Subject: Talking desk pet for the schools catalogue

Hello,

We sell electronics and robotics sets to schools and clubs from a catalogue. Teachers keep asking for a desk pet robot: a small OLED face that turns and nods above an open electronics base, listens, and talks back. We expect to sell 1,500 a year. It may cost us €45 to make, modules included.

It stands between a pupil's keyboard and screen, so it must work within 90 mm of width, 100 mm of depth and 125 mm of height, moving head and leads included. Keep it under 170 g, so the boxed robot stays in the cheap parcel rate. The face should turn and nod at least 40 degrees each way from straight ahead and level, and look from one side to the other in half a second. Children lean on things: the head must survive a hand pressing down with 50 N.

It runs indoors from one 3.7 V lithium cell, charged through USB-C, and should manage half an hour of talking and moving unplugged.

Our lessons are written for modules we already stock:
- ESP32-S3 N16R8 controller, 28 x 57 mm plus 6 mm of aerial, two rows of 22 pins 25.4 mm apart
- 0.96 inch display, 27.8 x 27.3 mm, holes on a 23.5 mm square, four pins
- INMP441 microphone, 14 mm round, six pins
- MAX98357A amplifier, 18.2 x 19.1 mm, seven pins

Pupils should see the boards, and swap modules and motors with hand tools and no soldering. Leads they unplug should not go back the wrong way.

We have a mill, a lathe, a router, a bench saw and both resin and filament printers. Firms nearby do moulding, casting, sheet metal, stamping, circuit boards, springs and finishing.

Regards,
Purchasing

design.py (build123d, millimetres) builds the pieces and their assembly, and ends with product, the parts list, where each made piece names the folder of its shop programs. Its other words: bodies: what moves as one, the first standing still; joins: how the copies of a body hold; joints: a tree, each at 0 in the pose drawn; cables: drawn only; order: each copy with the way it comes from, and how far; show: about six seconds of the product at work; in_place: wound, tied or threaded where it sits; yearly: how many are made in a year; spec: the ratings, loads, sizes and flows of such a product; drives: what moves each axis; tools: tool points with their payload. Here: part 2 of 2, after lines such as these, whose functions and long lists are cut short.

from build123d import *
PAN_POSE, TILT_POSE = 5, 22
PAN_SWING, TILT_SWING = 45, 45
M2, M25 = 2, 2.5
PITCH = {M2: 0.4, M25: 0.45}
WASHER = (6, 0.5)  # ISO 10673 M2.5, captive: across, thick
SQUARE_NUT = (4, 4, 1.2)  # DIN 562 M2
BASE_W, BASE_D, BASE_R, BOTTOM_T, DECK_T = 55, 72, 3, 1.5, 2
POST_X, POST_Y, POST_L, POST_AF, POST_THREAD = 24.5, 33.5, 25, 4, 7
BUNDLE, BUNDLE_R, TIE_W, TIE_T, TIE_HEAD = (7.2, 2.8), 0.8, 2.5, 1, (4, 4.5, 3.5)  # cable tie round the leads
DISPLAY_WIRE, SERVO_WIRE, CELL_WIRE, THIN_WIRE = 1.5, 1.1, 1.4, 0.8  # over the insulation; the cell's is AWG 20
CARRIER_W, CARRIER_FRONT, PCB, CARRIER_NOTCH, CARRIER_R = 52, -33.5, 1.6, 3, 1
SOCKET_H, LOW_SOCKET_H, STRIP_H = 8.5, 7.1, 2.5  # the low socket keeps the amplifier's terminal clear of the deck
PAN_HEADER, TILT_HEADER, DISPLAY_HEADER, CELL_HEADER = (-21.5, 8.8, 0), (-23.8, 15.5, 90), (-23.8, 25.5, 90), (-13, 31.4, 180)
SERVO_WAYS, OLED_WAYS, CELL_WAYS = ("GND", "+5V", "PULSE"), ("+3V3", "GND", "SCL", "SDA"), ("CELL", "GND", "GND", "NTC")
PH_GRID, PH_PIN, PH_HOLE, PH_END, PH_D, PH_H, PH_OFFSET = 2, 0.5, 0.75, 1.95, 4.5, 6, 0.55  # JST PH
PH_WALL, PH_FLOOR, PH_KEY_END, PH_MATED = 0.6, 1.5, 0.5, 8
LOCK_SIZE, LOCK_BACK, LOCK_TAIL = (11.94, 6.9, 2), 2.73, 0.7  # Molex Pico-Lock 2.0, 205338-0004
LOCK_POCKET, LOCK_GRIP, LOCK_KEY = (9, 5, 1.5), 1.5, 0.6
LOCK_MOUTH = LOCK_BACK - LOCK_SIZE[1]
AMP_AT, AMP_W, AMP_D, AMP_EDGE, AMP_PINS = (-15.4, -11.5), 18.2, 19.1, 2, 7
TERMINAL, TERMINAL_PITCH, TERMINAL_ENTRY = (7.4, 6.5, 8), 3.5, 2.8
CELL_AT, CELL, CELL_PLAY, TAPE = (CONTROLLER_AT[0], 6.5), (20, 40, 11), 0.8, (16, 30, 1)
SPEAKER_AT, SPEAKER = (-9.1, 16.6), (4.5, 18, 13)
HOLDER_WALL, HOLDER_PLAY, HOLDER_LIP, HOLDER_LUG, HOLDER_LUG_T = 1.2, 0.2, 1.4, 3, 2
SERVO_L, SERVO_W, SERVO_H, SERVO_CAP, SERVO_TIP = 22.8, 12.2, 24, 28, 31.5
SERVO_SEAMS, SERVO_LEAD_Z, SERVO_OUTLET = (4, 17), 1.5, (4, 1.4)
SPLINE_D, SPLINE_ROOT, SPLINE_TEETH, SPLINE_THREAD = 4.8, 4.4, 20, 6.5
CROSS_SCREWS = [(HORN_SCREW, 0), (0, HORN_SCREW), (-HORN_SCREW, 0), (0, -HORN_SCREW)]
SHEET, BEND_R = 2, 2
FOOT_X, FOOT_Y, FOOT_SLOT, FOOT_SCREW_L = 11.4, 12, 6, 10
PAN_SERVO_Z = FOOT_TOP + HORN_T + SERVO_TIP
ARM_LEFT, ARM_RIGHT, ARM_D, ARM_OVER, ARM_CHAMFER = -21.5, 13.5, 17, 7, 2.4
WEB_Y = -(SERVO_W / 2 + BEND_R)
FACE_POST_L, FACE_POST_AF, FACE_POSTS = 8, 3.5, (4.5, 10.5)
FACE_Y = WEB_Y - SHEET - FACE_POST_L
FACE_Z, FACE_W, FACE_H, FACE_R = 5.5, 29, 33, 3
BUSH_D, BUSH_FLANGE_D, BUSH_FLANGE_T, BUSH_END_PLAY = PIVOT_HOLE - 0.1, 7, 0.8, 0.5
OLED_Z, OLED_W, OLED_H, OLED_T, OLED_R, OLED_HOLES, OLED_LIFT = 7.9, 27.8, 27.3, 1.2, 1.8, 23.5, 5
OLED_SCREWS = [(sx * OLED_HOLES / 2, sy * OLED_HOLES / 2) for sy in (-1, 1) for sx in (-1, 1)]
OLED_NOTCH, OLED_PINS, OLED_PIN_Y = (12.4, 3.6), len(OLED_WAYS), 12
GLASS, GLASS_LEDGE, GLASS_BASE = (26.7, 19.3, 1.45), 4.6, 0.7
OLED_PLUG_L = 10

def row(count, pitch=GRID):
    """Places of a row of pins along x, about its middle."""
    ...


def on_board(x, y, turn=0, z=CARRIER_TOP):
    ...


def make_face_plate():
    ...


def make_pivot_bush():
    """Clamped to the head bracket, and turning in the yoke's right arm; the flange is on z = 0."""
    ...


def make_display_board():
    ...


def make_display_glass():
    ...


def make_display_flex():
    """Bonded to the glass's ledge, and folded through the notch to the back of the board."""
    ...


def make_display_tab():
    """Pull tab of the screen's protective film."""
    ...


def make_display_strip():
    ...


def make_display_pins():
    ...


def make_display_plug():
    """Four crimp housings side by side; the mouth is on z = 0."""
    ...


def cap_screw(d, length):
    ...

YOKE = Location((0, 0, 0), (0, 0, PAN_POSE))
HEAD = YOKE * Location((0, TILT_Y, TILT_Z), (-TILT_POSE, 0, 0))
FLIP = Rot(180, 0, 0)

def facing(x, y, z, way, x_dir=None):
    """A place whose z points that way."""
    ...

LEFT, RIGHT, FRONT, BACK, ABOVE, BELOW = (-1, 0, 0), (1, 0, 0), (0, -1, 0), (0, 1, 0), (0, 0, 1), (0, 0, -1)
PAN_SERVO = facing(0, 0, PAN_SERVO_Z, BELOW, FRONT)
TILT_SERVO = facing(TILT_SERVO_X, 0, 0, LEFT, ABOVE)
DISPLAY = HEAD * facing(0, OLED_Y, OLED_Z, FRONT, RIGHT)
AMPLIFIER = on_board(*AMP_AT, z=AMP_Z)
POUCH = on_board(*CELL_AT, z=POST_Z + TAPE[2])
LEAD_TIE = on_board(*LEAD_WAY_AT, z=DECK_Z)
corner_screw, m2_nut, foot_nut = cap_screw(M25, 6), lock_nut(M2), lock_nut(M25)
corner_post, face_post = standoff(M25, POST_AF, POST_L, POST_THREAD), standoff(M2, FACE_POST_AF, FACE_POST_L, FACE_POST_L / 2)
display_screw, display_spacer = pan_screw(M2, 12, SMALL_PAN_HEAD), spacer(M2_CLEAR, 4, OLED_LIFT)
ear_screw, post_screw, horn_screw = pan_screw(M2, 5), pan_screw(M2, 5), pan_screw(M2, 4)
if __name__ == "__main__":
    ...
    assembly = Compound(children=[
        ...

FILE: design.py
        HEAD * facing(ARM_RIGHT + SHEET + BUSH_END_PLAY, 0, 0, LEFT) * make_pivot_bush(),  # Pivot bush-1
        HEAD * facing(ARM_RIGHT + SHEET + BUSH_END_PLAY + BUSH_FLANGE_T, 0, 0, RIGHT) * cap_screw(M2, 8),  # Pivot screw-1
        *[HEAD * facing(0, WEB_Y - SHEET, z, FRONT, RIGHT) * face_post for z in FACE_POSTS],  # Face standoff
        *[HEAD * facing(0, WEB_Y, z, BACK) * post_screw for z in FACE_POSTS],  # Face screw
        *[HEAD * facing(0, FACE_Y - SHEET, z, FRONT) * post_screw for z in FACE_POSTS],  # Face screw
        HEAD * facing(0, FACE_Y, FACE_Z, FRONT, RIGHT) * make_face_plate(),  # Face plate-1
        DISPLAY * make_display_board(),  # Display board-1
        DISPLAY * make_display_glass(),  # Display glass-1
        DISPLAY * make_display_flex(),  # Display flex-1
        DISPLAY * make_display_tab(),  # Display tab-1
        DISPLAY * Pos(0, OLED_PIN_Y) * make_display_strip(),  # Display strip-1
        DISPLAY * Pos(0, OLED_PIN_Y) * make_display_pins(),  # Display pins-1
        DISPLAY * Pos(0, OLED_PIN_Y, -STRIP_H) * make_display_plug(),  # Display plug-1
        *[DISPLAY * Pos(x, y, -OLED_LIFT) * display_spacer for x, y in OLED_SCREWS],  # Display spacer
        *[DISPLAY * Pos(x, y, OLED_T) * display_screw for x, y in OLED_SCREWS],  # Display screw
        *[DISPLAY * Pos(x, y, -OLED_LIFT - SHEET) * FLIP * m2_nut for x, y in OLED_SCREWS],  # Display nut
    ])


# ---- Product


def copies(name, *numbers):
    return [f"{name}-{k}" for k in numbers]


def world(frame, point):
    return [round(v, 3) for v in (frame * Pos(point)).position]


def way(frame, direction):
    return [round(v, 5) for v in (frame * Pos(direction)).position - frame.position]


def thread(d, start, end, male=False):
    return {"male": male, "d": d, "pitch": PITCH[d], "from": list(start), "to": list(end)}


def wire(d, colour, *stations):
    """One wire through stations of (body, frame, point, direction)."""
    return {"d": d, "finish": f"{colour} plastic", "through": [[body, world(frame, at), way(frame, along)] for body, frame, at, along in stations]}


DESK = Location()
YELLOW, ORANGE, RED, BROWN, BLACK, WHITE = "#f2cf1d", "#f08a24", "#d92b45", "#3d2b28", "#151515", "#eeeeee"
SERVO_ROW, DISPLAY_ROW = -0.8, 0.6  # where the leads lie in the tie
LOOP_Y, LOOP_Z, LOOP_R = 36, 60, 8.5  # the display lead's spare turn


def through_tie(x, y):
    """Low over the deck, and down through its lead way and the tie."""
    return [("base", LEAD_TIE, (4.5 + x, y - 4.5 + x / 4, 8.3 + y + x / 4), (-0.7, 0.7, -0.6)),
            ("base", LEAD_TIE, (x, y, DECK_T - 1), BELOW), ("base", LEAD_TIE, (x, y, -TIE_W + 0.8), BELOW)]


def into_plug(header, x):
    return "base", on_board(*header), (x, 0, PH_MATED), BELOW


def display_lead():
    """Each of the display's pins meets the header's way of the same number. From plug to tie the lead is 160 long, and a full nod
    and turn take 110 of that: the spare turn pays out the difference, so nothing pulls on the plug."""
    wires = []
    for k, colour in enumerate((YELLOW, ORANGE, RED, BROWN)):
        side, way_at = 1.7 * k, row(OLED_PINS, PH_GRID)[k][0]
        wires.append(wire(
            DISPLAY_WIRE, colour,
            ("head", DISPLAY, (row(OLED_PINS)[k][0], OLED_PIN_Y, -STRIP_H - OLED_PLUG_L), BELOW),
            ("head", DESK, (0.6 + side, 3.5 + 0.6 * k, 97.8), (0.1, 1, 0.1)),
            ("head", DESK, (-2.7 + side, 15 + 0.7 * k, 97.8), (-0.45, 1, -0.2)),
            ("yoke", DESK, (-7.5 + side, 28.5 + 0.8 * k, 88), (-0.1, 0.45, -1)),
            *[("base", Location((-9 + side + turn / 50, LOOP_Y, LOOP_Z), (turn, 0, 0)), (0, -LOOP_R, 0), (0.13, 0, -1)) for turn in range(0, 360, 90)],
            ("base", DESK, (-2 + side, LOOP_Y - LOOP_R, LOOP_Z - 4), BELOW),
            *through_tie(row(OLED_PINS, DISPLAY_WIRE)[k][0], DISPLAY_ROW),
            ("base", DESK, (-19.2 + 0.5 * k, 27 + 1.55 * k, 21.6 - 0.15 * k), (-1, -0.9 + 0.25 * k, -0.1)),
            into_plug(DISPLAY_HEADER, way_at)))
    return wires


def servo_leads():
    wires, in_tie = [], row(2 * len(SERVO_WAYS), SERVO_WIRE + 0.05)
    for k, colour in enumerate((BROWN, RED, ORANGE)):
        side, way_at = 1.2 * (k - 1), row(len(SERVO_WAYS), PH_GRID)[k][0]
        wires.append(wire(
            SERVO_WIRE, colour,
            ("yoke", YOKE * PAN_SERVO, (-SERVO_W / 2, -side, SERVO_LEAD_Z), LEFT),
            ("yoke", DESK, (-1 + side, 15.5, 75), (-0.1, 0.1, 1)),
            ("yoke", DESK, (-3.6 + side, 20.5, 85), (-0.1, 1, 0)),
            ("base", DESK, (-3 + side, 25, 80), (0.15, 0, -1)),
            ("base", DESK, (2 + side, 24.5, 52), BELOW),
            *through_tie(in_tie[3 + k][0], SERVO_ROW),
            ("base", DESK, (-13.5 + side, 23.5, 22.8), (-0.6, -1, 0)),
            ("base", DESK, (-20 + 1.3 * side, 14.5, 22), (-0.35, -1, -0.15)),
            into_plug(PAN_HEADER, way_at)))
        wires.append(wire(
            SERVO_WIRE, colour,
            ("head", HEAD * TILT_SERVO, (-SERVO_W / 2, side, SERVO_LEAD_Z), LEFT),
            ("yoke", YOKE, (10.5, 0, 64.2 + side), (0.1, 1, 0)),
            ("yoke", DESK, (4, 10.5 - side, 72), (-1, 0.1, 0.5)),
            ("yoke", DESK, (-7 - side, 12.5 - side / 2, 80), (-0.5, 0.3, 1)),
            ("yoke", DESK, (-9.3 - side, 20, 87), (0.1, 1, 0)),
            ("base", DESK, (-7.5 - side, 25, 80), (0.15, 0, -1)),
            ("base", DESK, (-1.8 - side, 24.5, 52), BELOW),
            *through_tie(in_tie[2 - k][0], SERVO_ROW),
            ("base", DESK, (-18 - side, 23, 22.6), (-0.7, -1, -0.05)),
            into_plug(TILT_HEADER, way_at)))
    return wires


def base_leads():
    """The cell's lead stays low, 10 under the antenna, and turns behind the base into its plug."""
    wires, header = [], on_board(*CELL_HEADER)
    for k, (d, colour) in enumerate(((CELL_WIRE, RED), (CELL_WIRE, BLACK), (THIN_WIRE, BLACK), (THIN_WIRE, WHITE))):
        wires.append(wire(
            d, colour,
            ("base", POUCH, (-8 + CELL_WIRE * k, CELL[1] / 2, 3.8), BACK),
            ("base", header, (-8, -11 - CELL_WIRE * k, LOCK_SIZE[2] / 2), RIGHT),
            ("base", header, (row(len(CELL_WAYS), PH_GRID)[k][0], LOCK_MOUTH - LOCK_GRIP, LOCK_SIZE[2] / 2), BACK)))
    for (x, _), colour in zip(row(2, TERMINAL_PITCH), (RED, BLACK)):
        wires.append(wire(
            THIN_WIRE, colour,
            ("base", on_board(*SPEAKER_AT), (0, 5 - x, HOLDER_WALL + SPEAKER[2]), ABOVE),
            ("base", on_board(*SPEAKER_AT), (-4.5 + x / 2, 2.5 - x, 17.8), (-0.5, -1, 0)),
            ("base", AMPLIFIER, (x, AMP_D - AMP_EDGE - 1, PCB + TERMINAL_ENTRY), FRONT)))
    return wires


SERVO = "MG90S metal-gear micro servo, 4.8 to 6 V, 0.18 N m and 1 A stalled"
OLED = "0.96 inch OLED display module SSD1306, I2C, pins VCC GND SCL SDA from the left, 3.3 V 25 mA"
ESP32 = "ESP32-S3 N16R8 controller module, 44 pins, 5 V 1.2 W"
INMP441 = "INMP441 I2S microphone module, 3.3 V 2 mA"
MAX98357 = "MAX98357A I2S amplifier module, 5 V 1 W"
BRIGHT = {"material": "aluminium 5052-H32", "finish": "aluminium"}


def bought(name, finish, material=None, grams=None, **more):
    return {"bought": name, "finish": finish, **({"material": material} if material else {}), **({"grams": grams} if grams else {}), **more}


def put(names, frame, direction, travel):
    return {"put": names, "from": way(frame, direction), "travel": travel}


CONTROLLER_PARTS = ["Controller board-1", "Controller shield-1", "Controller lamp-1", "Controller power lamp-1", "Controller data lamp-1",
                    *copies("Controller pins", 1, 2), *copies("Controller port", 1, 2)]
MICROPHONE_PARTS = ["Microphone board-1", *copies("Microphone pins", 1, 2)]
AMPLIFIER_PARTS = ["Amplifier board-1", "Amplifier pins-1", "Amplifier terminal-1"]
DISPLAY_PARTS = ["Display board-1", "Display glass-1", "Display flex-1", "Display tab-1", "Display strip-1", "Display pins-1"]
SOLDERED = [*copies("Controller socket", 1, 2), *copies("Microphone socket", 1, 2), "Amplifier socket-1", *copies("Servo header", 1, 2),
            "Display header-1", "Cell header-1", "Charge socket-1"]
FOUR, FIVE = (1, 2, 3, 4), (1, 2, 3, 4, 5)

product = {
    "name": "Desktop OLED-face pet robot",
    "yearly": 1500,
    "pieces": {
        "Bottom plate": {"folder": "bottom_plate", "material": "acrylic", "finish": "clear"},
        "Deck": {"folder": "deck", "material": "acrylic", "finish": "clear"},
        "Carrier": {"folder": "carrier", "material": "FR4", "finish": "#4b2a8a plastic"},
        "Speaker holder": {"folder": "speaker_holder", "material": "PLA", "finish": "white plastic"},
        "Foot": {"folder": "foot", **BRIGHT, "threads": [thread(M2, (x, y, 0), (x, y, SHEET)) for x, y in CROSS_SCREWS]},
        "Yoke": {"folder": "yoke", **BRIGHT},
        "Horn plate": {"folder": "horn_plate", **BRIGHT},
        "Horn pad": {"folder": "horn_pad", "material": "PLA", "finish": "black plastic"},
        "Head bracket": {"folder": "head_bracket", **BRIGHT},
        "Face plate": {"folder": "face_plate", **BRIGHT},
        "Pivot bush": {"folder": "pivot_bush", "material": "acetal (POM)", "finish": "white plastic"},
        "Servo case": bought(SERVO, "#121214 plastic", "PC", 12.4),
        "Servo output": bought(SERVO, "steel", "steel", 1, threads=[thread(M25, (0, 0, SERVO_TIP), (0, 0, SERVO_TIP - SPLINE_THREAD))]),
        # Stock horns: the assembler clips the cross to length and opens the fixing holes to 2.2; drawn as fitted
        "Pan horn": bought("micro servo horn, cross, 20 teeth", "black plastic", "PA6", 0.3),
        "Tilt horn": bought("micro servo horn, single arm, 20 teeth", "black plastic", "PA6", 0.2),
        "Display board": bought(OLED, "#173a86 plastic", "FR4", 1.9),
        "Display glass": bought(OLED, "#08060f plastic", "glass", 1.6),
        "Display flex": bought(OLED, "#17150f plastic", "PET", 0.1),
        "Display tab": bought(OLED, "#b4bfbf plastic", "PET", 0.01),
        "Display strip": bought(OLED, "black plastic", "PA6", 0.1),
        "Display pins": bought(OLED, "chrome", "brass", 0.2),
        # This end of the display's lead has no key: yellow goes to the left pin, and the plug is glued on for good
        "Display plug": bought("crimp plug, 4 ways, 2.54 pitch", "black plastic", "PA6", 0.4),
        "Controller board": bought(ESP32, "#14121a plastic", "FR4", 6),
        "Controller pins": bought(ESP32, "chrome", "brass", 0.8),
        "Controller shield": bought(ESP32, "stainless steel", "nickel silver", 1),
        "Controller lamp": bought(ESP32, "#6fb4ff plastic", "PC", 0.1),
        "Controller power lamp": bought(ESP32, "#e0203c plastic", "PC"),
        "Controller data lamp": bought(ESP32, "#6fb4ff plastic", "PC"),
        "Controller port": bought(ESP32, "stainless steel", "stainless steel 304", 0.5),
        "Microphone board": bought(INMP441, "#17171c plastic", "FR4", 0.6),
        "Microphone pins": bought(INMP441, "chrome", "brass", 0.1),
        "Amplifier board": bought(MAX98357, "#54408c plastic", "FR4", 1.3),
        "Amplifier pins": bought(MAX98357, "chrome", "brass", 0.3),
        "Amplifier terminal": bought(MAX98357, "#2f8f8a plastic", "PA6", 1),
        "Speaker": bought("boxed speaker 18 x 13, 8 ohm 1 W, self-adhesive back", "black plastic", "ABS", 2),
        # A high-rate cell, thicker and heavier than the 1C kind of the same charge, which would cut out when both servos start
        "Cell": bought("high-rate lithium polymer cell 112040, 3.7 V 800 mAh 10C, with 8 A protection, 10k thermistor and AWG 20 lead", "aluminium", "aluminium", 18),
        "Cell tape": bought("double-sided foam tape 16 x 30 x 1", "black rubber", "foam", 0.1),
        "Controller socket": bought("socket strip, 22 ways, 2.54 pitch", "black plastic", "PA6", 1.5),
        "Microphone socket": bought("socket strip, 3 ways, 2.54 pitch", "black plastic", "PA6", 0.2),
        "Amplifier socket": bought("low socket strip, 7 ways, 2.54 pitch, 7.1 high", "black plastic", "PA6", 0.4),
        "Servo header": bought("JST PH keyed header, 3 ways, 2 A", "white plastic", "PA6", 0.2),
        # The servos' own plugs are cut off, and keyed ones crimped on
        "Servo plug": bought("JST PH keyed plug, 3 ways, 2 A", "white plastic", "PA6", 0.2),
        "Display header": bought("JST PH keyed header, 4 ways, 2 A", "white plastic", "PA6", 0.25),
        "Display lead plug": bought("JST PH keyed plug, 4 ways, 2 A", "white plastic", "PA6", 0.25),
        "Cell header": bought("Pico-Lock 2.0 keyed header 205338-0004, 4 ways, 6.5 A", "black plastic", "PA6", 0.3),
        "Cell plug": bought("Pico-Lock 2.0 keyed plug, 4 ways, 6.5 A with AWG 20", "black plastic", "PA6", 0.2),
        "Charge socket": bought("USB-C socket, 6 pins, raised to a centre height of 3.4, 5 V 3 A", "stainless steel", "stainless steel 304", 0.7),
        "Lead tie": bought("cable tie 2.5 x 100", "black plastic", "PA6", 0.1),
        "Corner standoff": bought("hex standoff M2.5 x 25, female both ends", "brass", "brass",
                                  threads=[thread(M25, (0, 0, 0), (0, 0, POST_THREAD)), thread(M25, (0, 0, POST_L), (0, 0, POST_L - POST_THREAD))]),
        "Face standoff": bought("hex standoff M2 x 8, tapped through", "brass", "brass", threads=[thread(M2, (0, 0, 0), (0, 0, FACE_POST_L))]),
        "Carrier spacer": bought("nylon spacer 2.2 x 4 x 2", "white plastic", "PA6"),
        "Foot spacer": bought("nylon spacer 2.7 x 5 x 1.5", "black plastic", "PA6"),
        "Display spacer": bought("nylon spacer 2.2 x 4 x 5", "black plastic", "PA6"),
        # Screws that clamp acrylic, printed pieces or the bush are tightened to 0.05 N m, which keeps the plastics under 15 MPa
        "Corner screw": bought("ISO4762 M2.5x6", "gold"),
        "Carrier screw": bought("ISO7045 M2x8", "zinc steel"),
        "Holder screw": bought("ISO7045 M2x10", "zinc steel"),
        "Carrier nut": bought("ISO10511 M2", "blackened steel"),
        "Foot screw": bought("socket cap screw M2.5x10 with captive washer", "blackened steel", "steel",
                             threads=[thread(M25, (0, 0, 0), (0, 0, WASHER[1] - FOOT_SCREW_L), male=True)]),
        "Foot nut": bought("ISO10511 M2.5", "blackened steel"),
        "Pan horn screw": bought("ISO7045 M2x4", "blackened steel"),
        "Pan centre screw": bought("ISO7045 M2.5x8", "zinc steel"),
        "Ear screw": bought("ISO7045 M2x5", "zinc steel"),
        "Rear ear screw": bought("ISO7045 M2x8", "zinc steel"),
        # The servo's end wall keeps this nut from turning
        "Rear ear nut": bought("DIN 562 square nut M2", "blackened steel", "steel", threads=[thread(M2, (0, 0, 0), (0, 0, SQUARE_NUT[2]))]),
        "Face screw": bought("ISO7045 M2x5", "zinc steel"),
        "Tilt centre screw": bought("ISO7045 M2.5x10", "blackened steel"),
        "Tilt horn screw": bought("wide pan head screw M2x8, head 5 across", "blackened steel", "steel", threads=[thread(M2, (0, 0, 0), (0, 0, -8), male=True)]),
        "Pivot screw": bought("ISO4762 M2x8", "blackened steel"),
        "Display screw": bought("JIS B1111 pan head screw M2x12", "blackened steel", "steel", threads=[thread(M2, (0, 0, 0), (0, 0, -12), male=True)]),
        "Display nut": bought("ISO10511 M2", "blackened steel"),
    },
    "bodies": {
        "base": ["Bottom plate-1"],
        "yoke": ["Yoke-1", "Servo case-1", "Ear screw-3", "Rear ear screw-1", "Rear ear nut-1", "Servo output-2", "Tilt horn-1",
                 "Horn pad-1", "Horn plate-1", "Tilt centre screw-1", "Tilt horn screw-1"],
        "head": ["Head bracket-1", "Servo case-2", *copies("Ear screw", 1, 2), "Pivot bush-1", "Pivot screw-1",
                 *copies("Face standoff", 1, 2), *copies("Face screw", *FOUR), "Face plate-1", *DISPLAY_PARTS, "Display plug-1",
                 *copies("Display spacer", *FOUR), *copies("Display screw", *FOUR), *copies("Display nut", *FOUR)],
    },
    "joins": [
        *[[name, "Carrier-1", "solder"] for name in SOLDERED],
        *[[name, parts[0], "solder"] for parts in (CONTROLLER_PARTS, MICROPHONE_PARTS, AMPLIFIER_PARTS) for name in parts[1:]],
        *[[f"{name} pins-{k}", f"{name} socket-{k}", "press"] for name, k in (("Controller", 1), ("Controller", 2), ("Microphone", 1), ("Microphone", 2), ("Amplifier", 1))],
        *[[f"Servo plug-{k}", f"Servo header-{k}", "press"] for k in (1, 2)],
        ["Display lead plug-1", "Display header-1", "press"],
        ["Display plug-1", "Display pins-1", "press"],
        ["Display plug-1", "Display strip-1", "glue"],
        ["Cell plug-1", "Cell header-1", "press"],
        # The display comes with its flex bonded to the glass, and the tab stuck to its film
        *[[name, "Display glass-1", "glue"] for name in ("Display flex-1", "Display tab-1")],
        # The tape and the speaker's back are self-adhesive
        ["Cell tape-1", "Bottom plate-1", "glue"],
        ["Cell-1", "Cell tape-1", "glue"],
        ["Speaker-1", "Speaker holder-1", "glue"],
    ],
    "joints": [
        {"name": "pan", "type": "hinge", "on": "base", "moves": "yoke", "at": [0, 0, PAN_SERVO_Z - SERVO_CAP], "axis": [0, 0, 1],
         "range": [-PAN_SWING - PAN_POSE, PAN_SWING - PAN_POSE]},
        {"name": "tilt", "type": "hinge", "on": "yoke", "moves": "head", "at": world(HEAD, (0, 0, 0)), "axis": way(YOKE, LEFT),
         "range": [-TILT_SWING - TILT_POSE, TILT_SWING - TILT_POSE]},
    ],
    # The servo stalls at 0.18 N m on 4.8 V and at 0.19 on this rail, and holds a third of that for good
    "drives": [
        {"joint": "pan", "by": ["Servo case-1", "Servo output-1"], "rated": 0.06, "peak": 0.19, "speed": 600},
        {"joint": "tilt", "by": ["Servo case-2", "Servo output-2"], "rated": 0.06, "peak": 0.19, "speed": 600},
    ],
    "tools": [{"on": "Display glass-1", "at": world(DISPLAY, (0, 0, OLED_T + GLASS[2])), "payload_kg": 0.004}],
    # Rails, all on the carrier; the slide switch cuts everything but the charger:
    #   5 V, 3 A from the USB-C charge socket: feeds the main rail while it is plugged in, and charges the cell at 250 mA
    #   3.7 V from the cell, by its lead (plus, minus, the thermistor's two): feeds the boost converter; 1.2 A in use, 2.7 A with
    #     one servo stalled, 5 A with both. Plug and lead bear 6.5 A for good; the resettable fuse holds 3 A and trips by 6 A.
    #     A supervisor stops the converter at 3.06 V and starts it again at 3.5 V
    #   main rail, 5.1 V and 3 A from the converter or 4.9 V from USB, with 330 uF by the servo headers: servos, amplifier, and
    #     through a diode the controller, whose own two ports therefore feed nothing but itself
    #   3.3 V, 0.6 A from the regulator: display, microphone
    # Loads:
    #   pan servo, 1 A stalled, its own driver and potentiometer: pulse from GPIO 7, three-wire lead to the front servo header
    #   tilt servo, 1 A stalled, its own driver and potentiometer: pulse from GPIO 6, three-wire lead to the header behind that
    #   display: I2C on GPIO 4 and 5, four-wire lead to the display header
    #   speaker: the amplifier's terminal, two wires; I2S on GPIO 9 to 11 through the amplifier's socket
    #   microphone: I2S on GPIO 12 to 14 through its sockets
    #   cell's voltage, halved, on GPIO 8: the controller shows the charge, and parks the head at 3.3 V
    "cables": display_lead() + servo_leads() + base_leads(),
    "order": [
        {"put": ["Bottom plate-1"]},
        {"group": "carrier", "steps": [{"put": ["Carrier-1"]}, put(SOLDERED, DESK, ABOVE, 15)]},
        put(copies("Carrier spacer", *FIVE), DESK, ABOVE, 10),
        put(["@carrier"], DESK, ABOVE, 20),
        put(["Speaker holder-1"], DESK, ABOVE, 20),
        put(copies("Carrier screw", 1, 2, 3) + copies("Holder screw", 1, 2), DESK, BELOW, 12),
        put(copies("Carrier nut", *FIVE), DESK, ABOVE, 20),
        put(["Speaker-1"], DESK, ABOVE, 20),
        put(["Cell tape-1"], DESK, ABOVE, 20),
        put(["Cell-1"], DESK, ABOVE, 20),
        put(CONTROLLER_PARTS, DESK, ABOVE, 20),
        put(MICROPHONE_PARTS, DESK, ABOVE, 20),
        put(AMPLIFIER_PARTS, DESK, ABOVE, 20),
        put(copies("Corner standoff", *FOUR), DESK, ABOVE, 30),
        put(copies("Corner screw", *FOUR), DESK, BELOW, 10),
        {"group": "face", "steps": [
            {"put": ["Face plate-1"]},
            put(copies("Face standoff", 1, 2), HEAD, BACK, 10),
            put(copies("Face screw", 3, 4), HEAD, FRONT, 10),
            put(copies("Display spacer", *FOUR), HEAD, FRONT, 10),
            put(DISPLAY_PARTS, HEAD, FRONT, 20),
            put(copies("Display screw", *FOUR), HEAD, FRONT, 16),
            put(copies("Display nut", *FOUR), HEAD, BACK, 10),
        ]},
        {"group": "head", "steps": [
            {"put": ["Head bracket-1"]},
            put(["@face"], HEAD, FRONT, 15),
            put(copies("Face screw", 1, 2), HEAD, BACK, 20),
            put(["Servo case-2", "Servo output-2"], HEAD, BACK, 20),
            put(copies("Ear screw", 1, 2), HEAD, RIGHT, 30),
            put(["Display plug-1"], HEAD, BACK, 30),
        ]},
        # Both servos are driven to their middle before their horns go on. The spline steps by 18 degrees, so the tilt horn takes
        # the tooth that leaves the face level or just above, never below. Before the first move each servo's pulse is trimmed, to
        # a degree, until the face is level and straight ahead; the controller stores both trims and counts the swings from there
        {"group": "gimbal", "steps": [
            {"put": ["Yoke-1"]},
            put(["Servo case-1", "Servo output-1"], DESK, BELOW, 25),  # its plug goes through the window first
            put(["Rear ear nut-1"], DESK, ABOVE, 20),
            put(["Ear screw-3", "Rear ear screw-1"], DESK, BELOW, 20),
            {"put": ["@head"], "path": [way(YOKE, (2.35, 0, 0)), [0, 0, 40]]},
            put(["Pivot bush-1"], YOKE, RIGHT, 10),
            put(["Pivot screw-1"], YOKE, RIGHT, 12),
            put(["Tilt horn-1"], YOKE, LEFT, 10),
            put(["Horn pad-1"], YOKE, LEFT, 10),
            put(["Horn plate-1"], YOKE, LEFT, 10),
            put(["Tilt centre screw-1", "Tilt horn screw-1"], YOKE, LEFT, 14),
        ]},
        {"group": "top", "steps": [
            {"put": ["Deck-1"]},
            put(copies("Foot spacer", *FOUR), DESK, ABOVE, 10),
            put(["Foot-1"], DESK, ABOVE, 10),
            put(copies("Foot screw", *FOUR), DESK, ABOVE, 14),
            put(copies("Foot nut", *FOUR), DESK, BELOW, 8),
            put(["Pan horn-1"], DESK, ABOVE, 10),
            put(copies("Pan horn screw", *FOUR), DESK, ABOVE, 10),
            put(["@gimbal"], DESK, ABOVE, 20),
            put(["Pan centre screw-1"], DESK, BELOW, 12),
            {"put": ["Lead tie-1"], "in_place": "tied"},
        ]},
        put(["@top"], DESK, ABOVE, 20),
        put(copies("Corner screw", 5, 6, 7, 8), DESK, ABOVE, 10),
        # The gimbal's plugs come in from the open left side, and the cell's last of all, from behind
        {"put": ["Servo plug-1", "Servo plug-2", "Display lead plug-1"], "path": [[0, 0, PH_H], [-20, 0, 0]]},
        put(["Cell plug-1"], DESK, BACK, 10),
    ],
    "show": [
        {"light": True, "seconds": 0.5},
        {"move": {"pan": -45, "tilt": -20}, "seconds": 1},
        {"move": {"pan": 35, "tilt": -10}, "seconds": 1.4},
        {"move": {"pan": -5, "tilt": 18}, "seconds": 0.8},
        {"move": {"tilt": -55}, "seconds": 0.8},
        {"move": {"tilt": -5}, "seconds": 0.5},
        {"move": {"tilt": -40}, "seconds": 0.5},
        {"move": {"pan": 0, "tilt": 0}, "seconds": 0.6},
    ],
    "spec": {"size": [55, 70, 110], "grams": 130, "volts": 3.7, "loads": [{"on": "Head bracket-1", "newtons": 50, "way": list(BELOW)}]},
}
